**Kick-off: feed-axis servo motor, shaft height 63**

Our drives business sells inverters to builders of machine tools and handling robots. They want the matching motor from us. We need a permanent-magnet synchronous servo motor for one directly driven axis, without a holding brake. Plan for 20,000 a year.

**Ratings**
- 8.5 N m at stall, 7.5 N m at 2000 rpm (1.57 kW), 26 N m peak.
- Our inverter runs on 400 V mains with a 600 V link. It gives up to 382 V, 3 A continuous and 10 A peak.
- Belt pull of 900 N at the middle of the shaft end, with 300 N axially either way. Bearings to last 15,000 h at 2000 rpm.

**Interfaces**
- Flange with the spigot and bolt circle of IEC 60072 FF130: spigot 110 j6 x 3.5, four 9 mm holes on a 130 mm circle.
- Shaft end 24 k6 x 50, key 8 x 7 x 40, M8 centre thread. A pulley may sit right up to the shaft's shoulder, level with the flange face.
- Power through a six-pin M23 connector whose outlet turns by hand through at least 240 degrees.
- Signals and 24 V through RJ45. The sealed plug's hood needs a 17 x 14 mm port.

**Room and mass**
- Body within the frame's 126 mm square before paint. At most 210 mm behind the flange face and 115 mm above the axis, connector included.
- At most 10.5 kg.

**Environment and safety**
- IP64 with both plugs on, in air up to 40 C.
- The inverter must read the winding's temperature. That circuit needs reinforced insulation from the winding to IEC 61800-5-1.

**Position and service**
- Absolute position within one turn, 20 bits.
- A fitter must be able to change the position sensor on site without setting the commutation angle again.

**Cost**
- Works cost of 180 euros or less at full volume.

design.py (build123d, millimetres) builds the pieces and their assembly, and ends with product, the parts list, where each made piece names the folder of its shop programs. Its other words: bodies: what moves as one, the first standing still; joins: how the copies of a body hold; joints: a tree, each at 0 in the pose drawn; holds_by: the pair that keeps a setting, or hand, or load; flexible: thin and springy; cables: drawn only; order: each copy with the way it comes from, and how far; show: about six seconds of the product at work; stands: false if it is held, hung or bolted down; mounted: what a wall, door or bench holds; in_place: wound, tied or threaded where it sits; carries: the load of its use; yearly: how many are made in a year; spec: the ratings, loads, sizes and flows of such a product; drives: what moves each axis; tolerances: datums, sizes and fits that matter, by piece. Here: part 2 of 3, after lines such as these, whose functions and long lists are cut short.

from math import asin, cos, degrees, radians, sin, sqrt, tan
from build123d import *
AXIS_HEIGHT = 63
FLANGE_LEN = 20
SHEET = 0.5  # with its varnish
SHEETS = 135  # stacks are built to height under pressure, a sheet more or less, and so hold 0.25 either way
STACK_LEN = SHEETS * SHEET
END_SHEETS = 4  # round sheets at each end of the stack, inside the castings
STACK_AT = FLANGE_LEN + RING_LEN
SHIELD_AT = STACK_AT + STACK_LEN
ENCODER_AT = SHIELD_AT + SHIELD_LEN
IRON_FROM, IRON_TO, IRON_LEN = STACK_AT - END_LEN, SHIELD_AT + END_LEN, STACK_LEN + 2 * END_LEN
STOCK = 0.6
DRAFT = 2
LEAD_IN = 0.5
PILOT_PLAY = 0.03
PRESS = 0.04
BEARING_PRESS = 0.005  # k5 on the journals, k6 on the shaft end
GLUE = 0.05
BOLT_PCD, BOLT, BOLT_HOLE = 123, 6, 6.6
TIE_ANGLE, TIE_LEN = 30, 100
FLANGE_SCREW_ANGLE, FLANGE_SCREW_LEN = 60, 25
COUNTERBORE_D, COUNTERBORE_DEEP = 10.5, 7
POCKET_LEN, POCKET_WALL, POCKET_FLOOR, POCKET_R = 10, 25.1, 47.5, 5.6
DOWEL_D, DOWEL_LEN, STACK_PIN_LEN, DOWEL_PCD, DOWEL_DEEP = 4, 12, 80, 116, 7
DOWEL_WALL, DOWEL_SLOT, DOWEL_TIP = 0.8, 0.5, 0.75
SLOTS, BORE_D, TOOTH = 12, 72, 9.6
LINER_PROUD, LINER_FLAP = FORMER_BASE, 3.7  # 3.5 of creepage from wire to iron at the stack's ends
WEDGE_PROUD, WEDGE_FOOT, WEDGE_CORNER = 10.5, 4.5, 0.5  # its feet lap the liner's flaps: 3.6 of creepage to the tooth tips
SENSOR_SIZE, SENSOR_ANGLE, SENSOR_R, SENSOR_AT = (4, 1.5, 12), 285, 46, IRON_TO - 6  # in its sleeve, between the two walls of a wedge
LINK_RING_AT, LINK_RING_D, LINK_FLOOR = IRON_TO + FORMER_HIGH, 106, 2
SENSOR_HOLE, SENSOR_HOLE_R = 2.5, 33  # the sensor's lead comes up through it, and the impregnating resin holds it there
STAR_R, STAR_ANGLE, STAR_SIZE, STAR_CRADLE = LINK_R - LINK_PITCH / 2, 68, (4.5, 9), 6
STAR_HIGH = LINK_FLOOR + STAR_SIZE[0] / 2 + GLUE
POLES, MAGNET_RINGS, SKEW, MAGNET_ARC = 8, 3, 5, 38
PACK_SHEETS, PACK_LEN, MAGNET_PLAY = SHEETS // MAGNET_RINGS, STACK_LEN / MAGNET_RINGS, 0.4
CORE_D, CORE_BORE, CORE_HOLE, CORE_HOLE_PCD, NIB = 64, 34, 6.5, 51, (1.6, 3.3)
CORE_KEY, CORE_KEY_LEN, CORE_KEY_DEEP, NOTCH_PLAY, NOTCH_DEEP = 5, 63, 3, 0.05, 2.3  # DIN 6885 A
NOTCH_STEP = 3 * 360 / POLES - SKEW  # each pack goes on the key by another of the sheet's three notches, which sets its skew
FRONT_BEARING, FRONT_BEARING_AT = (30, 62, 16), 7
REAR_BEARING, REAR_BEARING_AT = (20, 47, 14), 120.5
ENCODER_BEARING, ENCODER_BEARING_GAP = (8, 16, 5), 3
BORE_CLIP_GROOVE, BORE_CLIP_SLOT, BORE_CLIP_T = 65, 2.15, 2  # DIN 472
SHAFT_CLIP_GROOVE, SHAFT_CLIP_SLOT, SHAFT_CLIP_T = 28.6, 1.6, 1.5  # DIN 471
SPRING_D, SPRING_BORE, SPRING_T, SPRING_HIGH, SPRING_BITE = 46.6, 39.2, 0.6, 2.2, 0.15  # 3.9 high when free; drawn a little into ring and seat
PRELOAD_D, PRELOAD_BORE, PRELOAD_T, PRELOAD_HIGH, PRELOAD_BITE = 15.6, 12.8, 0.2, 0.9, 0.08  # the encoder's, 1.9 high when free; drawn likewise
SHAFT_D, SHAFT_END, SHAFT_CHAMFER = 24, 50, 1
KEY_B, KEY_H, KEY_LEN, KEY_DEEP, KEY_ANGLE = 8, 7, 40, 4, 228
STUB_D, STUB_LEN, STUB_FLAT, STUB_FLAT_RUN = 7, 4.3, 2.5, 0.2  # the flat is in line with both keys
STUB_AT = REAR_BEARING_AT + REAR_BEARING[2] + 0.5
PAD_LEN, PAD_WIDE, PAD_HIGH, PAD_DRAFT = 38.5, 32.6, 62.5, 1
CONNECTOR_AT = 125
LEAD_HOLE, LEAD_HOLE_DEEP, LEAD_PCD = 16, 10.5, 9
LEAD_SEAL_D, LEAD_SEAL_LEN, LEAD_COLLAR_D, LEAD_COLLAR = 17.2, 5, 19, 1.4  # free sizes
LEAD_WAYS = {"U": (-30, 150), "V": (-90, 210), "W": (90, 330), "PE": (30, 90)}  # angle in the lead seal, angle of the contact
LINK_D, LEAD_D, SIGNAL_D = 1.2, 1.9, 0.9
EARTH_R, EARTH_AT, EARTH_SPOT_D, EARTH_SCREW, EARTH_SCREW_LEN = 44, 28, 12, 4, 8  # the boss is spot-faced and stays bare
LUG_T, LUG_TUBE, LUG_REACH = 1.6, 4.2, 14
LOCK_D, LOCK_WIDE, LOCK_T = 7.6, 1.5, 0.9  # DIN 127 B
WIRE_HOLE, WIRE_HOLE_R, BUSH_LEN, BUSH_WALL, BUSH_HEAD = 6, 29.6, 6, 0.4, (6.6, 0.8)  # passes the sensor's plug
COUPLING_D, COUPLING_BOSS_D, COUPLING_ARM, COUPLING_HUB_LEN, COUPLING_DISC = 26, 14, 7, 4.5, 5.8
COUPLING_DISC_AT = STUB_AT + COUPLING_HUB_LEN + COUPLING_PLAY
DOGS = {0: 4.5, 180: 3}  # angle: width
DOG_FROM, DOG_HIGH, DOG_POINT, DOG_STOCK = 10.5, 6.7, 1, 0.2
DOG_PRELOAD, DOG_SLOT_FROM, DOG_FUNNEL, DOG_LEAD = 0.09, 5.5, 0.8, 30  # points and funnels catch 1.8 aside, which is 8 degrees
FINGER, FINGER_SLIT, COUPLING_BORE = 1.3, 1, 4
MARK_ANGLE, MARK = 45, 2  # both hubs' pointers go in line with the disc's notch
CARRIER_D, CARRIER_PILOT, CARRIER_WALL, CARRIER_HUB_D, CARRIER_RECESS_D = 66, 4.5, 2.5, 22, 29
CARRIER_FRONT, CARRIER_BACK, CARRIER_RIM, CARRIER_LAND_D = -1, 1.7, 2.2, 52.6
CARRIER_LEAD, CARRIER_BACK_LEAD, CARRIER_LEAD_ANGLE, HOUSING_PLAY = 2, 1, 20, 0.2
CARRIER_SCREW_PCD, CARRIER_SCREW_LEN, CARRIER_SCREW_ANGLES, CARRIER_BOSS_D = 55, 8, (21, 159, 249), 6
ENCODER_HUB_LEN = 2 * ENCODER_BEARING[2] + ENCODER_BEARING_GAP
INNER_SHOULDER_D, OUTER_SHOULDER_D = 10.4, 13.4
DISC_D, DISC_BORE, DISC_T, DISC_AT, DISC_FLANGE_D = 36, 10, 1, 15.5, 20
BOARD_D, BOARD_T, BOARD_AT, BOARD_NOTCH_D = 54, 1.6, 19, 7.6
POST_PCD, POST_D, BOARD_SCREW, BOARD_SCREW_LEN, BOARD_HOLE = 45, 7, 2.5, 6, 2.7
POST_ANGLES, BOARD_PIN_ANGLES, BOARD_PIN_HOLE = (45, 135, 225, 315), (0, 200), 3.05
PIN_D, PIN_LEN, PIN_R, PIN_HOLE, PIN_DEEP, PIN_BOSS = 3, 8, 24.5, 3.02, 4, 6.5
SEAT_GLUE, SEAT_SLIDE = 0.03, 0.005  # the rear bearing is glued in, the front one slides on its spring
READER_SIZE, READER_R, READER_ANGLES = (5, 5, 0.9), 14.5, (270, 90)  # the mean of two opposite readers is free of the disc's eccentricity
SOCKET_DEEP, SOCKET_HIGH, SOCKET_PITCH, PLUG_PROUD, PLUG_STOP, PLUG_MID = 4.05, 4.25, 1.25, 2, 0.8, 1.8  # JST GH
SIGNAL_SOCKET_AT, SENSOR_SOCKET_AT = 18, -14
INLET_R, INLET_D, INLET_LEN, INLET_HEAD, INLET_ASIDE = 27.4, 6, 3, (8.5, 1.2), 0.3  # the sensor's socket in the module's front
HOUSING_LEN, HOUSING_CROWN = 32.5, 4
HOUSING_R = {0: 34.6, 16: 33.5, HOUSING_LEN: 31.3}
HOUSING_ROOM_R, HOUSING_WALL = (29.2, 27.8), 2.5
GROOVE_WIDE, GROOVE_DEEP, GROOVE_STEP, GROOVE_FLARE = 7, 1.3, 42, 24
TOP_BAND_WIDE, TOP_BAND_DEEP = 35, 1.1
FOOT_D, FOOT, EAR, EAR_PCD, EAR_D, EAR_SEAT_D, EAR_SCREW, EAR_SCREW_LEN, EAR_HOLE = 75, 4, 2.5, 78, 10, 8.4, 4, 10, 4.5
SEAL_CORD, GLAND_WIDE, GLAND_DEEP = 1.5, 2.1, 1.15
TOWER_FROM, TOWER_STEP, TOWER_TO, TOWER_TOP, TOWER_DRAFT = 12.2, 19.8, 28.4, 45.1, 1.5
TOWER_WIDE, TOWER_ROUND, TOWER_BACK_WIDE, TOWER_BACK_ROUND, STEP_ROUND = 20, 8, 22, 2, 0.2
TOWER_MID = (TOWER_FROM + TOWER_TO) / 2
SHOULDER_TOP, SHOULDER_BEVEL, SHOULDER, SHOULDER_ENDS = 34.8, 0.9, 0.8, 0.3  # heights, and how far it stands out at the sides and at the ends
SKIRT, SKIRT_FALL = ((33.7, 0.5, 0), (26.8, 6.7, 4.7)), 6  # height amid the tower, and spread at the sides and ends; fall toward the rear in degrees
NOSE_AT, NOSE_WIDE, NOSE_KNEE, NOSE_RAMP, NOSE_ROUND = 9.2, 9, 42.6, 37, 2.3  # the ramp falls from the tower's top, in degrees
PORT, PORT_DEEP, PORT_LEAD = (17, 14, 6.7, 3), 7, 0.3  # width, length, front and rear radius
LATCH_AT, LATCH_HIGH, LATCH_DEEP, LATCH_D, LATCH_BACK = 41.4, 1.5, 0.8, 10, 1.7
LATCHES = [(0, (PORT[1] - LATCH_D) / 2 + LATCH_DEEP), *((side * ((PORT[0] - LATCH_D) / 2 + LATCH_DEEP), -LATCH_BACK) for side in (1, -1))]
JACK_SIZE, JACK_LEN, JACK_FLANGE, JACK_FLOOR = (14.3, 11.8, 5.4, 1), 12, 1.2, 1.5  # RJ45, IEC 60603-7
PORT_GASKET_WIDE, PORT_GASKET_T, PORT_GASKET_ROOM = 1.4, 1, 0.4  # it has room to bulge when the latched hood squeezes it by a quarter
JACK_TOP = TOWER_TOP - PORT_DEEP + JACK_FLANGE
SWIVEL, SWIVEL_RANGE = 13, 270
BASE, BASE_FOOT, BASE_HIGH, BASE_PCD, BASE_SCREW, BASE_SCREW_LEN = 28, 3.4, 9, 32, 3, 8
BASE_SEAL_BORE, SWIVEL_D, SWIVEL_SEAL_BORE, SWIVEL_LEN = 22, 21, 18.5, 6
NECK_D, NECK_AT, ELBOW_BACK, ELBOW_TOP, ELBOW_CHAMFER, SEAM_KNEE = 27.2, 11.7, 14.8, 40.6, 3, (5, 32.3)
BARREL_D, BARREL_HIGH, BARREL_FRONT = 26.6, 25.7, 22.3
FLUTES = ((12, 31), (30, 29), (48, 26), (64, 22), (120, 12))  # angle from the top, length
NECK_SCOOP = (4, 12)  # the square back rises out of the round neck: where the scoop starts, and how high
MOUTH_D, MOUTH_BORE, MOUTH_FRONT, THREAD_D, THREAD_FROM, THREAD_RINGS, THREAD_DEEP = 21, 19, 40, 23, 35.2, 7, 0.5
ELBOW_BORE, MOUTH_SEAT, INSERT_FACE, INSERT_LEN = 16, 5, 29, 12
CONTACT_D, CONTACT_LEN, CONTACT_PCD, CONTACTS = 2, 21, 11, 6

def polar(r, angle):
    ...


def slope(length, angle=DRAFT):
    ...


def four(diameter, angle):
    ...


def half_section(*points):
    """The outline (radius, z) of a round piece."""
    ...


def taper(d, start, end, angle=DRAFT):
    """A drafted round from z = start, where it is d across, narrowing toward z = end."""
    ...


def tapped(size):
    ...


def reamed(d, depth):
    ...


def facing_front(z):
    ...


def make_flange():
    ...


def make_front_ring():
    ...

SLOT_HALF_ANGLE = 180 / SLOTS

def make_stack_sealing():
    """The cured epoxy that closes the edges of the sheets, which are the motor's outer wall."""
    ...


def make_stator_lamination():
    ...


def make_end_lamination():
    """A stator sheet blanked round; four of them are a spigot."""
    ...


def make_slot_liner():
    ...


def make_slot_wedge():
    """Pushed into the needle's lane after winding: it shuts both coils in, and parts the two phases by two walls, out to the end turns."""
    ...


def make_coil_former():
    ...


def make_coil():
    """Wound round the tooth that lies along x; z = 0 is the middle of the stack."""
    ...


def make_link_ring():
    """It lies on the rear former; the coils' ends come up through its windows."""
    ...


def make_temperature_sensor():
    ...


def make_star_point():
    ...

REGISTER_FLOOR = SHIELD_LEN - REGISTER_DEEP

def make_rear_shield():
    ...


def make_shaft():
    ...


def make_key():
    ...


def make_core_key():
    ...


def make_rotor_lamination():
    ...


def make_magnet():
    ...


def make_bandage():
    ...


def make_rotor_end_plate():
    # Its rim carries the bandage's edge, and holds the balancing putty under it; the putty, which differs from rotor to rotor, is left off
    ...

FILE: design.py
# ---------------------------------------------------------------- coupling and encoder


def stub_outline():
    with BuildSketch() as bore:
        Circle(STUB_D / 2)
        with Locations((STUB_FLAT + GLUE / 2, 0)):
            Rectangle(STUB_D, STUB_D, align=(Align.MIN, Align.CENTER), mode=Mode.SUBTRACT)
    return bore.sketch


def hub_outline():
    """A boss with two arms and a pointer."""
    with BuildSketch() as outline:
        Rectangle(COUPLING_D, COUPLING_ARM)
        Circle(COUPLING_D / 2, mode=Mode.INTERSECT)
        Circle(COUPLING_BOSS_D / 2)
        with PolarLocations(COUPLING_BOSS_D / 2, 1, MARK_ANGLE):
            Circle(MARK / 2)
    return outline.sketch


def dog_outlines(stock):
    with BuildSketch() as dogs:
        for angle, wide in DOGS.items():
            with PolarLocations(DOG_FROM, 1, angle):
                Rectangle(COUPLING_D, wide + 2 * stock, align=(Align.MIN, Align.CENTER))
        Circle(COUPLING_D / 2, mode=Mode.INTERSECT)
    return dogs.sketch


def coupling_hub_blank(stock=DOG_STOCK):
    """z = 0 is the face of the collar that bears on a shoulder or a bearing's inner ring."""
    with BuildPart() as hub:
        add(taper(INNER_SHOULDER_D + 0.2, LEAD_IN, 0, 11))
        with BuildSketch(Plane.XY.offset(LEAD_IN)):
            add(hub_outline())
        extrude(amount=COUPLING_HUB_LEN - LEAD_IN)
        with BuildSketch(Plane.XY.offset(COUPLING_HUB_LEN)):
            add(dog_outlines(stock))
        extrude(amount=DOG_HIGH)
        extrude(stub_outline(), amount=COUPLING_HUB_LEN, mode=Mode.SUBTRACT)
    return hub.part


def make_coupling_hub():
    """It slides on its stub, where the flat drives it and retaining compound holds it; the dogs' flanks and points are milled."""
    tip, point = COUPLING_HUB_LEN + DOG_HIGH, slope(DOG_POINT, 90 - DOG_LEAD)
    with BuildPart() as hub:
        add(coupling_hub_blank(0))
        for angle, wide in DOGS.items():
            with BuildSketch(Plane.YZ.rotated((0, 0, angle))):
                Polygon((wide / 2 - DOG_POINT, tip), (wide / 2, tip - point), (wide / 2, tip), align=None)
                Polygon((DOG_POINT - wide / 2, tip), (-wide / 2, tip), (-wide / 2, tip - point), align=None)
            extrude(amount=COUPLING_D, dir=(*polar(1, angle), 0), mode=Mode.SUBTRACT)
    return hub.part


def dog_slot(wide):
    """A slot along x with a funnel toward each face, and the slits that make its flanks springs."""
    waist, funnel = (wide - DOG_PRELOAD) / 2, slope(DOG_FUNNEL, 90 - DOG_LEAD)
    flank = [(waist + DOG_FUNNEL, 0), (waist, funnel), (waist, COUPLING_DISC - funnel), (waist + DOG_FUNNEL, COUPLING_DISC)]
    with BuildPart() as slot:
        with BuildSketch(Plane.YZ.offset(DOG_SLOT_FROM)):
            Polygon(*flank, *((-y, z) for y, z in reversed(flank)), align=None)
        extrude(amount=COUPLING_D / 2)
        with BuildSketch():
            with Locations(*((DOG_SLOT_FROM + COUPLING_D / 4, side * (waist + FINGER + FINGER_SLIT / 2)) for side in (1, -1))):
                SlotOverall(COUPLING_D / 2, FINGER_SLIT)
        extrude(amount=COUPLING_DISC)
    return slot.part


def make_coupling_disc():
    """Its eight fingers press on the dogs with 7 N each, so that it has no backlash at any size that the mould gives."""
    with BuildPart() as disc:
        with BuildSketch():
            Circle(COUPLING_D / 2)
            Circle(COUPLING_BORE / 2, mode=Mode.SUBTRACT)
            with PolarLocations(COUPLING_D / 2, 1, MARK_ANGLE):
                Circle(MARK / 2, mode=Mode.SUBTRACT)
        extrude(amount=COUPLING_DISC)
        for angle, wide in DOGS.items():
            with Locations(Rot(0, 0, angle), Rot(0, 0, angle + 90)):
                add(dog_slot(wide), mode=Mode.SUBTRACT)
    return disc.part


def on_circle(diameter, angles, z=0):
    return Locations(*((*polar(diameter / 2, angle), z) for angle in angles))


FRONT_SEAT = ENCODER_BEARING[2] + PRELOAD_HIGH
REAR_SEAT = ENCODER_HUB_LEN - ENCODER_BEARING[2]


def carrier_casting():
    rim, seat, web, hub, recess, land = CARRIER_D / 2, ENCODER_BEARING[1] / 2, OUTER_SHOULDER_D / 2, CARRIER_HUB_D / 2, CARRIER_RECESS_D / 2, CARRIER_LAND_D / 2
    face, front, back, top, wall = -CARRIER_PILOT - STOCK, CARRIER_FRONT, CARRIER_BACK, CARRIER_RIM + STOCK, CARRIER_D / 2 - CARRIER_WALL
    with BuildPart() as carrier:
        revolve(half_section((wall + 0.4, face), (rim + STOCK, face), (rim + 0.35, top), (land + 0.4, top), (land, back), (recess + 2, back), (recess, back + 1), (hub + 1.4, back + 1), (hub + 0.4, back + 2),
                             (hub, ENCODER_HUB_LEN), (seat - 0.3, ENCODER_HUB_LEN), (seat - STOCK, REAR_SEAT + STOCK), (web - 0.3, REAR_SEAT + STOCK), (web - STOCK, FRONT_SEAT - STOCK),
                             (seat - STOCK, FRONT_SEAT - STOCK), (seat - 0.3, 0), (recess, 0), (recess + 0.6, front), (wall, front)), Axis.Z)
        with on_circle(POST_PCD, POST_ANGLES + BOARD_PIN_ANGLES):
            add(taper(POST_D, back, BOARD_AT + STOCK))
        with Locations((0, PIN_R)):
            add(taper(PIN_BOSS, front, face, 4))
        with BuildSketch(Plane.XY.offset(front)):  # the wide dog is turned to this arrow, and the disc's free wide slot to the dowel's hole
            Polygon((0, recess + 1), (MARK, recess + 5), (-MARK, recess + 5), align=None)
        extrude(amount=-STOCK, taper=10)
    return carrier.part


def carrier_pilot():
    """The outline (radius, z) of the pilot, with the lead-ins toward the shield and toward the housing."""
    rim, face = (CARRIER_D - PILOT_PLAY) / 2, -CARRIER_PILOT
    return [(rim - slope(CARRIER_LEAD, CARRIER_LEAD_ANGLE), face), (rim, face + CARRIER_LEAD), (rim, CARRIER_RIM - CARRIER_BACK_LEAD), (rim - slope(CARRIER_BACK_LEAD, CARRIER_LEAD_ANGLE), CARRIER_RIM)]


def make_encoder_carrier():
    sliding, glued, web, c = (ENCODER_BEARING[1] + SEAT_SLIDE) / 2, (ENCODER_BEARING[1] + SEAT_GLUE) / 2, OUTER_SHOULDER_D / 2, 0.3
    face, back, land = -CARRIER_PILOT, ENCODER_HUB_LEN, CARRIER_LAND_D / 2
    with BuildPart() as carrier:
        add(carrier_casting())
        revolve(half_section((0, face), *carrier_pilot(), (land, CARRIER_RIM), (land, BOARD_AT), (0, BOARD_AT)), Axis.Z, mode=Mode.INTERSECT)
        revolve(half_section((0, 0), (sliding + c, 0), (sliding, c), (sliding, FRONT_SEAT), (web, FRONT_SEAT), (web, REAR_SEAT), (glued, REAR_SEAT), (glued, back - c), (glued + c, back), (0, back)),
                Axis.Z, mode=Mode.SUBTRACT)
        with on_circle(POST_PCD, POST_ANGLES, BOARD_AT):
            add(tapped(BOARD_SCREW), mode=Mode.SUBTRACT)
        with on_circle(POST_PCD, BOARD_PIN_ANGLES, BOARD_AT):
            add(reamed(PIN_D, PIN_DEEP), mode=Mode.SUBTRACT)
        with Locations(Pos(0, PIN_R) * facing_front(face)):
            add(reamed(PIN_D, PIN_DEEP), mode=Mode.SUBTRACT)
        with on_circle(CARRIER_SCREW_PCD, CARRIER_SCREW_ANGLES):
            Cylinder(BOARD_HOLE / 2, 2 * CARRIER_RIM, mode=Mode.SUBTRACT)
        with Locations((0, -INLET_R)):
            Cylinder(INLET_D / 2, 2 * CARRIER_RIM, mode=Mode.SUBTRACT)
    return carrier.part


def encoder_shaft_profile():
    stub, journal, shoulder, flange, pilot = (STUB_D - GLUE) / 2, (ENCODER_BEARING[0] + BEARING_PRESS) / 2, INNER_SHOULDER_D / 2, DISC_FLANGE_D / 2, (DISC_BORE - SEAT_GLUE) / 2
    top = DISC_AT + DISC_T + 0.3
    return [(stub - LEAD_IN, -STUB_LEN), (stub, LEAD_IN - STUB_LEN), (stub, 0.3), (journal, 1), (journal, ENCODER_HUB_LEN), (shoulder, ENCODER_HUB_LEN), (shoulder, ENCODER_HUB_LEN + 1), (flange, ENCODER_HUB_LEN + 1),
            (flange, DISC_AT), (pilot, DISC_AT), (pilot, top - 0.3), (pilot - 0.3, top)]


def make_encoder_shaft():
    profile = encoder_shaft_profile()
    with BuildPart() as shaft:
        revolve(half_section((0, profile[0][1]), *profile, (0, profile[-1][1])), Axis.Z)
        with Locations((STUB_FLAT, 0, -STUB_LEN)):
            Box(STUB_D, STUB_D, STUB_LEN + STUB_FLAT_RUN, align=(Align.MIN, Align.CENTER, Align.MIN), mode=Mode.SUBTRACT)
    return shaft.part


def make_bearing_spacer():
    with BuildPart() as spacer:
        with BuildSketch():
            Circle(INNER_SHOULDER_D / 2)
            Circle((ENCODER_BEARING[0] + GLUE) / 2, mode=Mode.SUBTRACT)
        extrude(amount=ENCODER_BEARING_GAP)
    return spacer.part


def make_code_disc():
    with BuildPart() as disc:
        with BuildSketch():
            Circle(DISC_D / 2)
            Circle(DISC_BORE / 2, mode=Mode.SUBTRACT)
        extrude(amount=DISC_T)
    return disc.part


def board_outline():
    with BuildSketch() as outline:
        Circle(BOARD_D / 2)
        with on_circle(CARRIER_SCREW_PCD, (*CARRIER_SCREW_ANGLES, 270)):  # ways for the housing's bosses and the sensor's pigtail
            Circle(BOARD_NOTCH_D / 2, mode=Mode.SUBTRACT)
    return outline.sketch


def make_encoder_board():
    with BuildPart() as board:
        with BuildSketch():
            add(board_outline())
            with on_circle(POST_PCD, POST_ANGLES):
                Circle(BOARD_HOLE / 2, mode=Mode.SUBTRACT)
            with on_circle(POST_PCD, BOARD_PIN_ANGLES):
                Circle(BOARD_PIN_HOLE / 2, mode=Mode.SUBTRACT)
        extrude(amount=BOARD_T)
    return board.part


def make_optical_reader():
    with BuildPart() as chip:
        Box(*READER_SIZE, align=(Align.CENTER, Align.CENTER, Align.MAX))
    return chip.part


def board_socket(ways):
    """Side entry, its mouth toward +y; the rib keys the plug."""
    wide = (ways - 1) * SOCKET_PITCH
    with BuildPart() as socket:
        Box(wide + 4.5, SOCKET_DEEP, SOCKET_HIGH, align=(Align.CENTER, Align.CENTER, Align.MIN))
        with Locations((0, PLUG_STOP, 0)):
            add(board_plug(ways, 0), mode=Mode.SUBTRACT)
    return socket.part


def board_plug(ways, tight=PRESS):
    wide = (ways - 1) * SOCKET_PITCH + tight
    with BuildPart() as plug:
        with BuildSketch(Plane.XZ.offset(SOCKET_DEEP / 2)):
            with Locations((0, PLUG_MID)):
                Rectangle(wide + 2.5, 2.6 + tight)
            with Locations((0, 3.3)):
                Rectangle(wide / 2 + 1, 0.8)
        extrude(amount=PLUG_STOP - SOCKET_DEEP - PLUG_PROUD)
    return plug.part


def make_signal_header():
    return board_socket(6)


def make_signal_plug():
    return board_plug(6)


def make_sensor_header():
    return board_socket(2)


def make_sensor_plug():
    return board_plug(2)


def in_inlet():
    """Where the plug lies in the sensor's socket, its key toward the axis."""
    return Location((0, -INLET_ASIDE - PLUG_MID, SOCKET_DEEP / 2 - PLUG_STOP - INLET_HEAD[1]), (-90, 0, 0))


def make_sensor_socket():
    """z = 0 is under its head, and its mouth looks toward -z; the potted back takes the pigtail."""
    with BuildPart() as socket:
        with BuildSketch():
            Circle((INLET_D - GLUE) / 2)
        extrude(amount=INLET_LEN)
        with BuildSketch():
            SlotOverall(INLET_HEAD[0], INLET_D - 2 * GLUE)
        extrude(amount=-INLET_HEAD[1])
        with Locations(in_inlet()):
            add(board_plug(2, 0), mode=Mode.SUBTRACT)
    return socket.part


def on_tower(height=TOWER_TOP):
    return Plane((0, height, TOWER_MID), x_dir=(1, 0, 0), z_dir=(0, 1, 0))


def housing_room():
    (mouth, top), roof, shoulder = HOUSING_ROOM_R, HOUSING_LEN + HOUSING_CROWN - HOUSING_WALL, CARRIER_RIM - STOCK
    with BuildPart() as room:
        with BuildSketch(Plane.XZ) as section:
            with BuildLine():
                Polyline((0, roof), (0, -STOCK), (CARRIER_D / 2 - 0.3, -STOCK), (CARRIER_D / 2 - STOCK, shoulder), (mouth, shoulder), (top, HOUSING_LEN - HOUSING_WALL + 0.6))
                TangentArc((0, roof), (top, HOUSING_LEN - HOUSING_WALL + 0.6), tangent=(1, 0))
            make_face()
            fillet(section.vertices().sort_by(Axis.Y)[-2], 1.5)
        revolve(axis=Axis.Z)
        with on_circle(CARRIER_SCREW_PCD, CARRIER_SCREW_ANGLES):
            add(taper(CARRIER_BOSS_D + 2 * slope(roof - shoulder, 1), roof, shoulder, 1), mode=Mode.SUBTRACT)
    return room.part


def sunk_band(wide, deep):
    """A band along the housing's side toward +x, with flared walls."""
    with BuildPart() as band:
        for z, r in {**HOUSING_R, HOUSING_LEN + 3: HOUSING_R[HOUSING_LEN] - 0.45}.items():
            floor = r - deep
            angle = degrees(asin(wide / 2 / floor))
            (x, y), (out, aside) = polar(floor, angle), polar(3.5, angle + GROOVE_FLARE)
            with BuildSketch(Plane.XY.offset(z)):
                with BuildLine():
                    ThreePointArc((x, -y), (floor, 0), (x, y))
                    Polyline((x, y), (x + out, y + aside), (r + 5, y + aside), (r + 5, -y - aside), (x + out, -y - aside), (x, -y))
                make_face()
        loft()
    return band.part


def round_nosed(wide, long, front, back, grow=0):
    """The plan of the signal port, with large radii toward the front (+y) and small ones behind."""
    with BuildSketch() as plan:
        Rectangle(wide + 2 * grow, long + 2 * grow)
        fillet(plan.vertices().group_by(Axis.Y)[-1], front + grow)
        fillet(plan.vertices().group_by(Axis.Y)[0], back + grow)
    return plan.sketch


def tower_half(wide, start, end, front, back, root):
    """A drafted block between two stations, with its corner radii, which widens in a bevelled shoulder above its root."""
    ledge = SHOULDER_TOP - SHOULDER_BEVEL
    with BuildPart() as half:
        for height, side, ends in ((TOWER_TOP, 0, 0), (SHOULDER_TOP, 0, 0), (ledge, SHOULDER, SHOULDER_ENDS), (root, SHOULDER, SHOULDER_ENDS)):
            draft = slope(TOWER_TOP - height, TOWER_DRAFT)
            with BuildSketch(on_tower(height)):
                with Locations((0, TOWER_MID - (start + end) / 2)):
                    add(round_nosed(wide + 2 * side, end - start + 2 * ends, front + ends, back + side, draft))
        loft(ruled=True)
    return half.part


def nose_ramp():
    """All that lies over the slope in which the tower's front falls away."""
    with BuildPart() as ramp:
        with BuildSketch(Plane.YZ):
            top = NOSE_AT + slope(TOWER_TOP + 1 - NOSE_KNEE, 90 - NOSE_RAMP)
            Polygon((TOWER_TOP + 1, top), (NOSE_KNEE - slope(1, NOSE_RAMP), NOSE_AT - 1), (TOWER_TOP + 1, NOSE_AT - 1), align=None)
        extrude(amount=TOWER_WIDE, both=True)
    return ramp.part


def tower_nose(root):
    """A rounded rib on the tower's front."""
    with BuildPart() as nose:
        with BuildSketch(on_tower()):
            with Locations((0, TOWER_MID - NOSE_AT)):
                Rectangle(NOSE_WIDE, TOWER_FROM - NOSE_AT + 2, align=(Align.CENTER, Align.MAX))
        extrude(amount=root - TOWER_TOP, taper=-TOWER_DRAFT)
        add(nose_ramp(), mode=Mode.SUBTRACT)
        fillet([e for e in nose.edges() if e.center().Z < TOWER_FROM - 1 and e.center().Y > root + 1], NOSE_ROUND)
    return nose.part


def tower():
    """A round front half and a wider, square rear half; under their shoulder the foot flares out into the housing."""
    root = HOUSING_ROOM_R[1] - 1
    with BuildPart() as block:
        add(tower_half(TOWER_WIDE, TOWER_FROM, TOWER_TO - TOWER_BACK_ROUND, TOWER_ROUND, TOWER_BACK_ROUND, root))
        add(nose_ramp(), mode=Mode.SUBTRACT)
        add(tower_half(TOWER_BACK_WIDE, TOWER_STEP, TOWER_TO, STEP_ROUND, TOWER_BACK_ROUND, root))
        for height, side, ends in SKIRT:
            with BuildSketch(Plane(Location(on_tower(height)) * Rot(SKIRT_FALL, 0, 0))):
                add(round_nosed(TOWER_WIDE + 2 * side, TOWER_TO - TOWER_FROM + 2 * ends, TOWER_ROUND + ends, TOWER_BACK_ROUND + ends))
        loft()
        add(tower_nose(root))
    return block.part


def housing_casting():
    with BuildPart() as housing:
        with BuildSketch(Plane.XZ) as section:
            with BuildLine():
                ThreePointArc(*((r, z) for z, r in HOUSING_R.items()))
                TangentArc((0, HOUSING_LEN + HOUSING_CROWN), (HOUSING_R[HOUSING_LEN], HOUSING_LEN), tangent=(1, 0))
                Polyline((0, HOUSING_LEN + HOUSING_CROWN), (0, 0), (HOUSING_R[0], 0))
            make_face()
            fillet(section.vertices().sort_by(Axis.Y)[-2], 0.8)
        revolve(axis=Axis.Z)
        with Locations(*(Rot(0, 0, angle) for angle in (side + k * GROOVE_STEP for side in (0, 180) for k in (-1, 0, 1)))):
            add(sunk_band(GROOVE_WIDE, GROOVE_DEEP), mode=Mode.SUBTRACT)
        with Locations(Rot(0, 0, 90)):
            add(sunk_band(TOP_BAND_WIDE, TOP_BAND_DEEP), mode=Mode.SUBTRACT)
        add(tower())
        add(taper(FOOT_D, -STOCK, FOOT, 3))
        with BuildSketch(Plane.XY.offset(-STOCK)):
            with four(EAR_PCD - EAR_D / 2, 45):
                SlotCenterToCenter(EAR_D / 2, EAR_D)
        extrude(amount=EAR + STOCK, taper=3)
        with four(EAR_PCD, 45):
            add(taper(EAR_SEAT_D, FOOT, EAR, 5), mode=Mode.SUBTRACT)
        add(housing_room(), mode=Mode.SUBTRACT)
        with BuildSketch(on_tower()):  # the port's bore, and the window for the signal socket
            add(round_nosed(*PORT, -STOCK / 2))
        extrude(amount=STOCK - PORT_DEEP, taper=DRAFT, mode=Mode.SUBTRACT)
        with BuildSketch(on_tower(JACK_TOP - JACK_LEN - 1)):
            add(round_nosed(*JACK_SIZE, GLUE))
        extrude(amount=JACK_LEN + 1, taper=-1.5, mode=Mode.SUBTRACT)
        with four(EAR_PCD, 45):
            add(taper(EAR_HOLE + 0.3, -STOCK, EAR, 3), mode=Mode.SUBTRACT)
    return housing.part


def housing_mouth():
    """The outline (radius, z) of the seal's gland and the carrier's seat."""
    bore, gland = (CARRIER_D + HOUSING_PLAY) / 2, CARRIER_D / 2 + GLAND_WIDE
    return [(gland, -1), (gland, GLAND_DEEP), (bore + 0.3, GLAND_DEEP), (bore, GLAND_DEEP + 0.3), (bore, CARRIER_RIM), ((CARRIER_SCREW_PCD - CARRIER_BOSS_D) / 2 - 0.5, CARRIER_RIM)]


def make_encoder_housing():
    with BuildPart() as housing:
        add(housing_casting())
        Box(100, 100, 2 * STOCK, align=(Align.CENTER, Align.CENTER, Align.MAX), mode=Mode.SUBTRACT)  # foot
        revolve(half_section((0, -1), *housing_mouth(), (0, CARRIER_RIM)), Axis.Z, mode=Mode.SUBTRACT)
        with on_circle(CARRIER_SCREW_PCD, CARRIER_SCREW_ANGLES), Locations(facing_front(CARRIER_RIM)):
            add(tapped(BOARD_SCREW), mode=Mode.SUBTRACT)
        with BuildSketch(on_tower()):
            add(round_nosed(*PORT))
        extrude(amount=-PORT_DEEP, mode=Mode.SUBTRACT)
        with BuildSketch(on_tower(TOWER_TOP - PORT_LEAD)):
            add(round_nosed(*PORT))
        extrude(amount=PORT_LEAD + 0.1, taper=-45, mode=Mode.SUBTRACT)
        with BuildSketch(on_tower(LATCH_AT)):
            with Locations(*LATCHES):
                Circle(LATCH_D / 2)
        extrude(amount=LATCH_HIGH, mode=Mode.SUBTRACT)
    return housing.part


def make_signal_socket():
    """z = 0 is its mouth; its flange is glued on the floor of the port, and the potted back takes the pigtail."""
    with BuildPart() as jack:
        with BuildSketch():
            add(round_nosed(*JACK_SIZE))
        extrude(amount=-JACK_LEN)
        with BuildSketch():
            add(round_nosed(*PORT, -GLUE))
        extrude(amount=-JACK_FLANGE)
        with BuildSketch():
            with Locations((0, -1.5)):
                Rectangle(11.9, 6.9)
            with Locations((0, 2.7)):
                Rectangle(6.1, 1.6)
            with Locations((0, 4.2)):
                Rectangle(4, 1.6)
        extrude(amount=JACK_FLOOR - JACK_LEN, mode=Mode.SUBTRACT)
    return jack.part


def make_port_gasket():
    with BuildPart() as gasket:
        with BuildSketch():
            for inset, mode in ((PORT_GASKET_ROOM, Mode.ADD), (PORT_GASKET_ROOM + PORT_GASKET_WIDE, Mode.SUBTRACT)):
                add(round_nosed(*PORT, -inset), mode=mode)
        extrude(amount=PORT_GASKET_T)
    return gasket.part

# ---------------------------------------------------------------- power connector: z up from the pad, mouth toward -x


def make_connector_base():
    with BuildPart() as base:
        with BuildSketch():
            RectangleRounded(BASE, BASE, 1)
        extrude(amount=BASE_HIGH)
        revolve(half_section((0, 0), (BASE, 0), (BASE, BASE_FOOT), (16.5, BASE_FOOT), (14.4, BASE_HIGH), (0, BASE_HIGH)), Axis.Z, mode=Mode.INTERSECT)
        with Locations((0, 0, BASE_FOOT)), four(BASE_PCD, 45):
            Cylinder(3.1, BASE_HIGH, align=(Align.CENTER, Align.CENTER, Align.MIN), mode=Mode.SUBTRACT)
            Cylinder(BASE_SCREW / 2 + 0.1, 2 * BASE_FOOT, mode=Mode.SUBTRACT)
        floor, seal = BASE_HIGH - SWIVEL_LEN, BASE_SEAL_BORE / 2
        revolve(half_section((0, 0), (ELBOW_BORE / 2, 0), (ELBOW_BORE / 2, floor), (SWIVEL_D / 2, floor), (SWIVEL_D / 2, BASE_HIGH), (0, BASE_HIGH)), Axis.Z, mode=Mode.SUBTRACT)
        revolve(half_section((seal - 0.3, 0), (seal - 0.3 + GLAND_WIDE, 0), (seal - 0.3 + GLAND_WIDE, GLAND_DEEP), (seal - 0.3, GLAND_DEEP)), Axis.Z, mode=Mode.SUBTRACT)
        Cylinder(LEAD_COLLAR_D / 2 + 0.3, 2 * GLAND_DEEP, mode=Mode.SUBTRACT)
    return base.part


def along_barrel(x):
    return Plane((x, 0, BARREL_HIGH), x_dir=(0, 1, 0), z_dir=(1, 0, 0))


def behind_seam():
    """All that lies behind and under the slanted seam between the elbow's two shells."""
    front, (x, z) = -NECK_D / 2, SEAM_KNEE
    with BuildPart() as side:
        with BuildSketch(Plane.XZ):
            with BuildLine():
                Polyline((ELBOW_BACK - 1.5, ELBOW_TOP + 1), (NECK_D, ELBOW_TOP + 1), (NECK_D, 0), (front, 0), (front, NECK_AT + 0.6), (x, z), (x + 4, z + 0.2))
                RadiusArc((x + 4, z + 0.2), (ELBOW_BACK - 1.5, ELBOW_TOP + 1), -11)
            make_face()
        extrude(amount=NECK_D, both=True)
    return side.part


def elbow_passage():
    with BuildPart() as way:
        Cylinder(ELBOW_BORE / 2, BARREL_HIGH, align=(Align.CENTER, Align.CENTER, Align.MIN))
        with BuildSketch(along_barrel(-BARREL_FRONT)):
            Circle(MOUTH_BORE / 2)
        extrude(amount=BARREL_FRONT + ELBOW_BORE / 2 + 1)
        with BuildSketch(along_barrel(-BARREL_FRONT)):
            Circle(MOUTH_D / 2)
        extrude(amount=MOUTH_SEAT)
    return way.part


def make_connector_hood():
    barrel, length = BARREL_D / 2, BARREL_FRONT + ELBOW_BACK
    rise = ELBOW_TOP - BARREL_HIGH - barrel
    with BuildPart() as hood:
        with BuildSketch(along_barrel(-BARREL_FRONT)):
            Circle(barrel)
        with BuildSketch(along_barrel(ELBOW_BACK)):
            with Locations((0, rise)):
                Circle(barrel)
        loft()
        chamfer(hood.faces().sort_by(Axis.X)[0].edges(), 0.6)
        for angle, reach in FLUTES:
            for side in (1, -1):
                y, z = polar(barrel + 0.15, 90 + side * angle)
                with BuildSketch(along_barrel(1.5 - BARREL_FRONT)):
                    with Locations((y, z)):
                        Circle(0.6)
                extrude(amount=reach, dir=Vector(length, 0, rise).normalized(), mode=Mode.SUBTRACT)
        add(behind_seam(), mode=Mode.SUBTRACT)
        add(elbow_passage(), mode=Mode.SUBTRACT)
    return hood.part


def make_connector_neck():
    neck, floor = NECK_D / 2, BASE_HIGH - SWIVEL_LEN
    spigot, groove, mid = SWIVEL_D / 2 - 0.05, SWIVEL_D / 2 - GLAND_DEEP - 0.05, floor + SWIVEL_LEN / 2
    with BuildPart() as shell:
        with BuildSketch(Plane.XY.offset(NECK_AT)) as plan:
            Circle(neck)
            Rectangle(ELBOW_BACK, NECK_D, align=(Align.MIN, Align.CENTER))
            chamfer(plan.vertices().group_by(Axis.X)[-1], ELBOW_CHAMFER)
        extrude(amount=ELBOW_TOP - NECK_AT)
        with BuildSketch(Plane.YZ):
            with Locations((0, ELBOW_TOP - neck - 0.1)):
                Circle(neck + 0.1)
                Rectangle(NECK_D + 0.2, ELBOW_TOP, align=(Align.CENTER, Align.MAX))
        extrude(amount=NECK_D, both=True, mode=Mode.INTERSECT)
        add(behind_seam(), mode=Mode.INTERSECT)
        with BuildPart(mode=Mode.PRIVATE) as scoop:
            with BuildSketch(Plane.XZ):
                Polygon((NECK_SCOOP[0], NECK_AT), (ELBOW_BACK - ELBOW_CHAMFER, NECK_AT), (NECK_SCOOP[0], NECK_AT + NECK_SCOOP[1]), align=None)
            extrude(amount=NECK_D, both=True)
            Cylinder(neck, 2 * ELBOW_TOP, mode=Mode.SUBTRACT)
        add(scoop.part, mode=Mode.SUBTRACT)
        with Locations((ELBOW_BACK, 0, NECK_AT)):  # latch of the two shells
            Box(2.5, 16, NECK_AT - BASE_HIGH, align=(Align.MAX, Align.CENTER, Align.CENTER))
        revolve(half_section((0, floor + 0.1), (spigot, floor + 0.1), (spigot, mid - 1), (groove, mid - 1), (groove, mid + 1), (spigot, mid + 1), (spigot, BASE_HIGH),
                             (neck - 0.6, BASE_HIGH), (neck - 0.6, NECK_AT), (0, NECK_AT)), Axis.Z)
        add(elbow_passage(), mode=Mode.SUBTRACT)
    return shell.part


def make_connector_mouth():
    """z = 0 is its lip."""
    lip, crest, bore = MOUTH_D / 2, THREAD_D / 2, MOUTH_BORE / 2
    first, seat = MOUTH_FRONT - THREAD_FROM, MOUTH_FRONT - BARREL_FRONT
    rings = [p for k in range(THREAD_RINGS) for p in ((crest - THREAD_DEEP, first + k + 0.2), (crest, first + k + 0.6), (crest, first + k + 0.8))]  # the thread's crests
    last = first + THREAD_RINGS
    with BuildPart() as mouth:
        revolve(half_section((bore + 0.3, 0), (lip - 0.4, 0), (lip, 0.4), (lip, first), *rings, (crest - THREAD_DEEP, last + 0.2), (crest + 0.2, last + 0.9), (crest + 0.2, last + 1.6), (lip + 0.2, last + 1.9), (lip + 0.2, last + 3.2),
                             (crest + 0.2, last + 3.4), (crest + 0.2, last + 4.6), (lip + 0.4, last + 4.8), (lip + 0.4, seat), (lip, seat), (lip, seat + MOUTH_SEAT), (bore, seat + MOUTH_SEAT), (bore, 0.3)), Axis.Z)
        with PolarLocations(crest + 0.6, 2), Locations((0, 0, first - 0.5)):  # slots for the quick-lock nut
            Box(2 * (crest + 0.6 - lip - 0.2), 1.6, THREAD_RINGS + 0.5, align=(Align.CENTER, Align.CENTER, Align.MIN), mode=Mode.SUBTRACT)
    return mouth.part


def make_contact_insert():
    with BuildPart() as insert:
        with BuildSketch():
            Circle(MOUTH_BORE / 2)
            with PolarLocations(CONTACT_PCD / 2, CONTACTS, 30):
                Circle(CONTACT_D / 2, mode=Mode.SUBTRACT)
        extrude(amount=INSERT_LEN)
        with BuildSketch():  # shroud with the coding slot
            Circle(MOUTH_BORE / 2)
            Circle(MOUTH_BORE / 2 - 0.9, mode=Mode.SUBTRACT)
            Rectangle(MOUTH_BORE, 2.5, align=(Align.MIN, Align.CENTER), mode=Mode.SUBTRACT)
        extrude(amount=INSERT_FACE + 1 - MOUTH_FRONT)
    return insert.part


def make_contact_pin():
    with BuildPart() as pin:
        Cylinder(CONTACT_D / 2, CONTACT_LEN, align=(Align.CENTER, Align.CENTER, Align.MIN))
        fillet(pin.edges().sort_by(Axis.Z)[0], 0.8)
    return pin.part


# ---------------------------------------------------------------- standard parts


def inner_ring(bore, outside, width):
    land, c = (bore + 0.32 * (outside - bore)) / 2, 0.3
    with BuildPart() as ring:
        revolve(half_section((bore / 2 + c, 0), (land, 0), (land, width), (bore / 2 + c, width), (bore / 2, width - c), (bore / 2, c)), Axis.Z)
        with Locations((0, 0, width / 2)):
            Torus((bore + outside) / 4, 0.15 * (outside - bore), mode=Mode.SUBTRACT)
    return ring.part


def outer_ring(bore, outside, width):
    """With the row of balls and both seals, which lie a little below the faces."""
    lip, land, rim, c = (bore + 0.32 * (outside - bore)) / 2 + 0.1, (outside - 0.3 * (outside - bore)) / 2, outside / 2, 0.3
    with BuildPart() as ring:
        revolve(half_section((lip, c), (land, c), (land, 0), (rim - c, 0), (rim, c), (rim, width - c), (rim - c, width), (land, width), (land, width - c), (lip, width - c)), Axis.Z)
        with Locations((0, 0, width / 2)):
            Torus((bore + outside) / 4, 0.15 * (outside - bore) - 0.03)
    return ring.part


def make_front_bearing_inner_ring():
    return inner_ring(*FRONT_BEARING)


def make_front_bearing_outer_ring():
    return outer_ring(*FRONT_BEARING)


def make_rear_bearing_inner_ring():
    return inner_ring(*REAR_BEARING)


def make_rear_bearing_outer_ring():
    return outer_ring(*REAR_BEARING)


def make_encoder_bearing_inner_ring():
    return inner_ring(*ENCODER_BEARING)


def make_encoder_bearing_outer_ring():
    return outer_ring(*ENCODER_BEARING)


def make_bore_circlip():
    outer, lug, wide, hole, gap = BORE_CLIP_GROOVE / 2, 7.3, 5.5, 2.5, 8.1
    across = gap / 2 + hole
    with BuildPart() as ring:
        with BuildSketch():
            Circle(outer + wide)
            with Locations((0, -0.2 * wide)):
                Circle(outer - 0.8 * wide, mode=Mode.SUBTRACT)
            with Locations((0, -outer)):
                RectangleRounded(2 * across + 2 * hole, 2 * lug + 1, 1.5)
            Circle(outer, mode=Mode.INTERSECT)
            Rectangle(gap, 2 * outer, align=(Align.CENTER, Align.MAX), mode=Mode.SUBTRACT)
            with Locations((-across, lug - hole - outer + 0.5), (across, lug - hole - outer + 0.5)):
                Circle(hole / 2, mode=Mode.SUBTRACT)
        extrude(amount=BORE_CLIP_T)
    return ring.part


def make_shaft_circlip():
    inner, lug, wide, hole, gap = SHAFT_CLIP_GROOVE / 2, 5, 3.5, 2, 4.2
    across = gap / 2 + hole
    with BuildPart() as ring:
        with BuildSketch():
            with Locations((0, 0.2 * wide)):
                Circle(inner + 0.8 * wide)
            with Locations((-across, -0.6 * inner), (across, -0.6 * inner)):
                Rectangle(2 * hole, inner + lug, align=(Align.CENTER, Align.MAX))
            Circle(inner + lug, mode=Mode.INTERSECT)
            Circle(inner, mode=Mode.SUBTRACT)
            Rectangle(gap, inner + 2 * lug, align=(Align.CENTER, Align.MAX), mode=Mode.SUBTRACT)
            down = sqrt((inner + lug - hole) ** 2 - across**2)
            with Locations((-across, -down), (across, -down)):
                Circle(hole / 2, mode=Mode.SUBTRACT)
        extrude(amount=SHAFT_CLIP_T)
    return ring.part


def wave_washer(outside, bore, thick, high, bite):
    wave = (high - thick) / 2 + bite
    rims = [Edge.make_spline([(*polar(d / 2, a), wave + wave * cos(radians(3 * a))) for a in range(0, 360, 10)], periodic=True) for d in (bore, outside)]
    with BuildPart() as spring:
        extrude(Face.make_surface_from_curves(*rims), amount=thick, dir=(0, 0, 1))
    return spring.part


def make_wave_spring():
    return wave_washer(SPRING_D, SPRING_BORE, SPRING_T, SPRING_HIGH, SPRING_BITE)


def make_encoder_spring():
    return wave_washer(PRELOAD_D, PRELOAD_BORE, PRELOAD_T, PRELOAD_HIGH, PRELOAD_BITE)


def o_ring(bore):
    with BuildPart() as ring:
        Torus((bore + SEAL_CORD) / 2, SEAL_CORD / 2)
    return ring.part


def make_housing_seal():
    """Drawn as it sits, stretched on the carrier's pilot, where it stays when the module comes off."""
    return o_ring(CARRIER_D)


def make_base_seal():
    return o_ring(BASE_SEAL_BORE)


def make_swivel_seal():
    return o_ring(SWIVEL_SEAL_BORE)


def screw(size, length, head_d, head_high, dome, key=0):
    """Its origin lies under the head; a hexagon socket for that key, or else a cross recess."""
    tip = 0.1 * size
    with BuildPart() as bolt:
        with BuildSketch(Plane.XZ) as section:
            Polygon((0, -length), (size / 2 - tip, -length), (size / 2, tip - length), (size / 2, 0), (head_d / 2, 0), (head_d / 2, head_high), (0, head_high), align=None)
            fillet(section.vertices().group_by(Axis.Y)[-1].sort_by(Axis.X)[-1], dome)
        revolve(axis=Axis.Z)
        with BuildSketch(Plane.XY.offset(head_high)):
            if key:
                RegularPolygon(key / 2, 6, major_radius=False)
            else:
                Rectangle(size, size / 4)
                Rectangle(size / 4, size)
        extrude(amount=-0.55 * head_high, mode=Mode.SUBTRACT)
    return bolt.part


def make_tie_screw():
    return screw(BOLT, TIE_LEN, 10, 6, 0.6, 5)


def make_flange_screw():
    return screw(BOLT, FLANGE_SCREW_LEN, 10, 6, 0.6, 5)


def make_housing_screw():
    return screw(EAR_SCREW, EAR_SCREW_LEN, 7.6, 2.2, 1.9, 2.5)


def make_connector_screw():
    return screw(BASE_SCREW, BASE_SCREW_LEN, 5.6, 2.4, 1.3)


def make_earth_screw():
    return screw(EARTH_SCREW, EARTH_SCREW_LEN, 8, 3.1, 1.6)


def make_board_screw():
    return screw(BOARD_SCREW, BOARD_SCREW_LEN, 5, 2.1, 1.1)


def make_carrier_screw():
    return screw(BOARD_SCREW, CARRIER_SCREW_LEN, 5, 2.1, 1.1)


def spring_pin(length):
    """Drawn as it sits in its hole, the slot toward +x."""
    rim, bore = DOWEL_D / 2, DOWEL_D / 2 - DOWEL_WALL
    with BuildPart() as dowel:
        revolve(half_section((bore, 0), (rim - DOWEL_WALL / 2, 0), (rim, DOWEL_TIP), (rim, length - DOWEL_TIP), (rim - DOWEL_WALL / 2, length), (bore, length)), Axis.Z)
        Box(DOWEL_D, DOWEL_SLOT, length, align=(Align.MIN, Align.CENTER, Align.MIN), mode=Mode.SUBTRACT)
    return dowel.part


def make_dowel():
    return spring_pin(DOWEL_LEN)


def make_stack_pin():
    return spring_pin(STACK_PIN_LEN)


def make_lead_seal():
    with BuildPart() as seal:
        with BuildSketch():
            Circle(LEAD_SEAL_D / 2)
        extrude(amount=-LEAD_SEAL_LEN)
        with BuildSketch():
            Circle(LEAD_COLLAR_D / 2)
        extrude(amount=LEAD_COLLAR)
        with Locations(*(polar(LEAD_PCD / 2, angle) for angle, _ in LEAD_WAYS.values())):
            Cylinder(LEAD_D / 2, 2 * LEAD_SEAL_LEN, mode=Mode.SUBTRACT)
    return seal.part


def make_wire_bush():
    (head, high), stem = BUSH_HEAD, (WIRE_HOLE - GLUE) / 2
    with BuildPart() as bush:
        revolve(half_section((stem - BUSH_WALL, -BUSH_LEN), (stem, -BUSH_LEN), (stem, 0), (head / 2, 0), (head / 2, high), (stem - BUSH_WALL, high)), Axis.Z)
    return bush.part


def make_encoder_dowel():
    with BuildPart() as dowel:
        Cylinder(PIN_D / 2, PIN_LEN, align=(Align.CENTER, Align.CENTER, Align.MIN))
        chamfer(dowel.edges().filter_by(GeomType.CIRCLE), PIN_D / 10)
    return dowel.part


def make_lock_washer():
    with BuildPart() as washer:
        with BuildSketch():
            Circle(LOCK_D / 2)
            Circle(LOCK_D / 2 - LOCK_WIDE, mode=Mode.SUBTRACT)
        extrude(amount=LOCK_T)
        with Locations(Location((LOCK_D / 2, 0, LOCK_T / 2), (30, 0, 0))):  # the slanting split
            Box(LOCK_D / 2, 0.3, 4 * LOCK_T, mode=Mode.SUBTRACT)
    return washer.part


def make_earth_lug():
    with BuildPart() as lug:
        with BuildSketch():
            Circle(4)
            Rectangle(4.1, 8, align=(Align.MIN, Align.CENTER))
            Circle(4.3 / 2, mode=Mode.SUBTRACT)
        extrude(amount=LUG_T)
        with BuildSketch(Plane.YZ.offset(4)):
            with Locations((0, LUG_T / 2)):
                RectangleRounded(8, LUG_T, 0.3)
        with BuildSketch(Plane.YZ.offset(LUG_REACH / 2)):
            with Locations((0, LUG_TUBE / 2)):
                RectangleRounded(LUG_TUBE, LUG_TUBE, LUG_TUBE / 2 - 0.02)
        loft()
        with BuildSketch(Plane.YZ.offset(LUG_REACH / 2)):
            with Locations((0, LUG_TUBE / 2)):
                Circle(LUG_TUBE / 2)
                Circle(1.3, mode=Mode.SUBTRACT)
        extrude(amount=LUG_REACH / 2)
    return lug.part


# ---------------------------------------------------------------- places

MOTOR = Location(Plane((0, 0, AXIS_HEIGHT), x_dir=(0, 1, 0), z_dir=(1, 0, 0)))
BASE_PLACE = Location((CONNECTOR_AT, 0, AXIS_HEIGHT + PAD_HIGH))
ELBOW_PLACE = BASE_PLACE * Rot(0, 0, -SWIVEL)
BOARD_BACK = ENCODER_AT + BOARD_AT + BOARD_T
TIE_SEAT = FLANGE_LEN + POCKET_LEN
ENCODER_BEARINGS_AT = (ENCODER_AT, ENCODER_AT + ENCODER_BEARING[2] + ENCODER_BEARING_GAP)


def at(station, angle=0, r=0, flip=False):
    """A place on the axis, or r from it, turned by angle; flip points the piece's z to the front."""
    return MOTOR * Pos(0, 0, station) * Rot(0, 0, angle) * Pos(r, 0) * Rot(180 * flip, 0, 0)


def in_barrel(reach):
    return ELBOW_PLACE * Location(along_barrel(-reach))


def skewed(ring):
    return KEY_ANGLE + SKEW * (ring - 1)


def keyed(ring):
    return KEY_ANGLE - NOTCH_STEP * (ring - 1)


STAR_PLACE = at(LINK_RING_AT + STAR_HIGH, STAR_ANGLE, STAR_R) * Rot(90, 0, 0)
INLET_PLACE = at(ENCODER_AT + CARRIER_FRONT) * Pos(0, -INLET_R)


if __name__ == "__main__":
    stator_sheet, end_sheet, rotor_sheet, liner, former, coil = make_stator_lamination(), make_end_lamination(), make_rotor_lamination(), make_slot_liner(), make_coil_former(), make_coil()
    magnet, end_plate, hub, contact = make_magnet(), make_rotor_end_plate(), make_coupling_hub(), make_contact_pin()
    small_inner, small_outer = make_encoder_bearing_inner_ring(), make_encoder_bearing_outer_ring()
    tie_screw, flange_screw, housing_screw = make_tie_screw(), make_flange_screw(), make_housing_screw()
    connector_screw, board_screw, carrier_screw = make_connector_screw(), make_board_screw(), make_carrier_screw()
    wedge, encoder_dowel, reader, sensor_plug = make_slot_wedge(), make_encoder_dowel(), make_optical_reader(), make_sensor_plug()
    assembly = Compound(children=[
        at(0) * make_flange(),  # Flange-1
        at(FLANGE_LEN) * make_front_ring(),  # Front ring-1
        *[at(STACK_AT + k * SHEET) * stator_sheet for k in range(SHEETS)],  # Stator lamination
        *[at(start + k * SHEET) * end_sheet for start in (IRON_FROM, SHIELD_AT) for k in range(END_SHEETS)],  # End lamination
        at(STACK_AT) * make_stack_sealing(),  # Stack sealing-1
        at(SHIELD_AT) * make_rear_shield(),  # Rear shield-1
        at(FLANGE_LEN + DOWEL_DEEP - DOWEL_LEN, 90, DOWEL_PCD / 2) * make_dowel(),  # Dowel-1
        at(STACK_AT + (STACK_LEN - STACK_PIN_LEN) / 2, 0, DOWEL_PCD / 2) * make_stack_pin(),  # Stack pin-1
        *[at(TIE_SEAT, TIE_ANGLE + 90 * k, BOLT_PCD / 2, True) * tie_screw for k in range(4)],  # Tie screw
        *[at(COUNTERBORE_DEEP, FLANGE_SCREW_ANGLE + 90 * k, BOLT_PCD / 2, True) * flange_screw for k in range(4)],  # Flange screw
        *[at(IRON_FROM - LINER_PROUD, SLOT_HALF_ANGLE + 360 / SLOTS * k) * liner for k in range(SLOTS)],  # Slot liner
        at(IRON_FROM, flip=True) * former,  # Coil former-1
        at(IRON_TO) * former,  # Coil former-2
        *[at(STACK_AT + STACK_LEN / 2, 360 / SLOTS * k) * coil for k in range(SLOTS)],  # Coil
        *[at(IRON_FROM - WEDGE_PROUD, SLOT_HALF_ANGLE + 360 / SLOTS * k) * wedge for k in range(SLOTS)],  # Slot wedge
        at(SENSOR_AT, SENSOR_ANGLE, SENSOR_R) * make_temperature_sensor(),  # Temperature sensor-1
        at(LINK_RING_AT) * make_link_ring(),  # Link ring-1
        STAR_PLACE * make_star_point(),  # Star point-1
        at(SHIELD_AT + EARTH_AT, 0, EARTH_R, True) * Rot(0, 0, -90) * make_earth_lug(),  # Earth lug-1
        at(SHIELD_AT + EARTH_AT - LUG_T, 0, EARTH_R, True) * make_lock_washer(),  # Lock washer-1
        at(SHIELD_AT + EARTH_AT - LUG_T - LOCK_T, 0, EARTH_R, True) * make_earth_screw(),  # Earth screw-1
        at(0, KEY_ANGLE) * make_shaft(),  # Shaft-1
        at(-SHAFT_END / 2, KEY_ANGLE, SHAFT_D / 2 - KEY_DEEP) * Rot(0, 90, 0) * make_key(),  # Key-1
        at(STACK_AT + STACK_LEN / 2, KEY_ANGLE, CORE_BORE / 2 - CORE_KEY_DEEP) * Rot(0, 90, 0) * make_core_key(),  # Core key-1
        *[at(STACK_AT + k * SHEET, keyed(k // PACK_SHEETS)) * rotor_sheet for k in range(SHEETS)],  # Rotor lamination
        at(STACK_AT, flip=True) * end_plate,  # Rotor end plate-1
        at(SHIELD_AT) * end_plate,  # Rotor end plate-2
        *[at(STACK_AT + ring * PACK_LEN + MAGNET_PLAY / 2, skewed(ring) + 360 / POLES * k) * magnet for ring in range(MAGNET_RINGS) for k in range(POLES)],  # Magnet
        at(STACK_AT) * make_bandage(),  # Bandage-1
        at(FRONT_BEARING_AT) * make_front_bearing_inner_ring(),  # Front bearing inner ring-1
        at(FRONT_BEARING_AT) * make_front_bearing_outer_ring(),  # Front bearing outer ring-1
        at(FRONT_BEARING_AT - BORE_CLIP_T) * make_bore_circlip(),  # Bore circlip-1
        at(FRONT_BEARING_AT - SHAFT_CLIP_T) * make_shaft_circlip(),  # Shaft circlip-1
        at(REAR_BEARING_AT) * make_rear_bearing_inner_ring(),  # Rear bearing inner ring-1
        at(REAR_BEARING_AT) * make_rear_bearing_outer_ring(),  # Rear bearing outer ring-1
        at(REAR_BEARING_AT + REAR_BEARING[2] - SPRING_BITE) * make_wave_spring(),  # Wave spring-1
        at(STUB_AT, KEY_ANGLE) * hub,  # Coupling hub-1
        at(COUPLING_DISC_AT, KEY_ANGLE) * make_coupling_disc(),  # Coupling disc-1
        at(ENCODER_AT, KEY_ANGLE + 90, flip=True) * hub,  # Coupling hub-2
        at(ENCODER_AT) * make_encoder_carrier(),  # Encoder carrier-1
        at(ENCODER_AT - CARRIER_PILOT + PIN_DEEP - PIN_LEN, 90, PIN_R) * encoder_dowel,  # Encoder dowel-1
        at(ENCODER_AT + BOARD_AT - PIN_DEEP, BOARD_PIN_ANGLES[0], POST_PCD / 2) * encoder_dowel,  # Encoder dowel-2
        at(ENCODER_AT + BOARD_AT - PIN_DEEP, BOARD_PIN_ANGLES[1], POST_PCD / 2) * encoder_dowel,  # Encoder dowel-3
        at(SHIELD_AT + REGISTER_FLOOR, 270, WIRE_HOLE_R) * make_wire_bush(),  # Wire bush-1
        INLET_PLACE * make_sensor_socket(),  # Sensor socket-1
        *[at(station) * small_inner for station in ENCODER_BEARINGS_AT],  # Encoder bearing inner ring
        *[at(station) * small_outer for station in ENCODER_BEARINGS_AT],  # Encoder bearing outer ring
        at(ENCODER_AT + ENCODER_BEARING[2]) * make_bearing_spacer(),  # Bearing spacer-1
        at(ENCODER_AT + ENCODER_BEARING[2] - PRELOAD_BITE) * make_encoder_spring(),  # Encoder spring-1
        at(ENCODER_AT, KEY_ANGLE + 90) * make_encoder_shaft(),  # Encoder shaft-1
        at(ENCODER_AT + DISC_AT) * make_code_disc(),  # Code disc-1
        at(ENCODER_AT + BOARD_AT) * make_encoder_board(),  # Encoder board-1
        *[at(ENCODER_AT + BOARD_AT, angle, READER_R) * reader for angle in READER_ANGLES],  # Optical reader
        at(BOARD_BACK, 180) * Pos(0, -SIGNAL_SOCKET_AT) * make_signal_header(),  # Signal header-1
        at(BOARD_BACK, 180) * Pos(0, PLUG_STOP - SIGNAL_SOCKET_AT) * make_signal_plug(),  # Signal plug-1
        at(BOARD_BACK, 180) * Pos(0, -SENSOR_SOCKET_AT) * make_sensor_header(),  # Sensor header-1
        at(BOARD_BACK, 180) * Pos(0, PLUG_STOP - SENSOR_SOCKET_AT) * sensor_plug,  # Sensor plug-1
        INLET_PLACE * in_inlet() * sensor_plug,  # Sensor plug-2
        *[at(BOARD_BACK, angle, POST_PCD / 2) * board_screw for angle in POST_ANGLES],  # Board screw
        at(ENCODER_AT) * make_encoder_housing(),  # Encoder housing-1
        at(ENCODER_AT + GLAND_DEEP / 2) * make_housing_seal(),  # Housing seal-1
        *[at(ENCODER_AT + CARRIER_FRONT, angle, CARRIER_SCREW_PCD / 2, True) * carrier_screw for angle in CARRIER_SCREW_ANGLES],  # Carrier screw
        *[at(ENCODER_AT + EAR, 45 + 90 * k, EAR_PCD / 2) * housing_screw for k in range(4)],  # Housing screw
        at(ENCODER_AT) * Location(on_tower(JACK_TOP)) * make_signal_socket(),  # Signal socket-1
        at(ENCODER_AT) * Location(on_tower(JACK_TOP)) * make_port_gasket(),  # Port gasket-1
        BASE_PLACE * make_lead_seal(),  # Lead seal-1
        BASE_PLACE * make_connector_base(),  # Connector base-1
        BASE_PLACE * Pos(0, 0, GLAND_DEEP / 2) * make_base_seal(),  # Base seal-1
        *[BASE_PLACE * Pos(*polar(BASE_PCD / 2, 45 + 90 * k), BASE_FOOT) * connector_screw for k in range(4)],  # Connector screw
        ELBOW_PLACE * make_connector_neck(),  # Connector neck-1
        ELBOW_PLACE * make_connector_hood(),  # Connector hood-1
        ELBOW_PLACE * Pos(0, 0, BASE_HIGH - SWIVEL_LEN / 2) * make_swivel_seal(),  # Swivel seal-1
        in_barrel(MOUTH_FRONT) * make_connector_mouth(),  # Connector mouth-1
        in_barrel(INSERT_FACE) * make_contact_insert(),  # Contact insert-1
        *[in_barrel(INSERT_FACE - INSERT_LEN + CONTACT_LEN) * Pos(polar(CONTACT_PCD / 2, 30 + 360 / CONTACTS * k)) * contact for k in range(CONTACTS)],  # Contact pin
    ])


# ---------------------------------------------------------------- wiring

LINKS_AT = LINK_RING_AT + LINK_FLOOR + LINK_D / 2 + GLUE
LEAD_LOOPS = {"U": (142, 116, 50), "V": (135, 104, 52), "W": (136, 69, 49)}  # station, angle and radius of each phase lead's spare length
SENSOR_DROP, SENSOR_LOOP = (LINK_RING_AT - 2.5, SENSOR_HOLE_R), (127.5, 134.5, 53)  # under the link ring; then 40 of spare length, to draw the plug out


def spot(station, angle, r):
    return Vector(station, *polar(r, angle)) + Vector(0, 0, AXIS_HEIGHT)


def wire(d, finish, corners):
    """A cable along straight runs, bent to 3.1 diameters at each corner; what lies above the connector's base turns with the elbow."""
    ways = [(b - a).normalized() for a, b in zip(corners, corners[1:])]
    marks = [(corners[0], ways[0])]
    for corner, before, after in zip(corners[1:], ways, ways[1:]):
        back = max(3.1 * d * tan(radians(before.get_angle(after) / 2)), 1)
        marks += [(corner - before * back, before), (corner + after * back, after)]
    marks.append((corners[-1], ways[-1]))
    return {"d": d, "finish": finish, "through": [["elbow" if p.Z > BASE_PLACE.position.Z + BASE_HIGH else "frame", list(p), list(way)] for p, way in marks]}
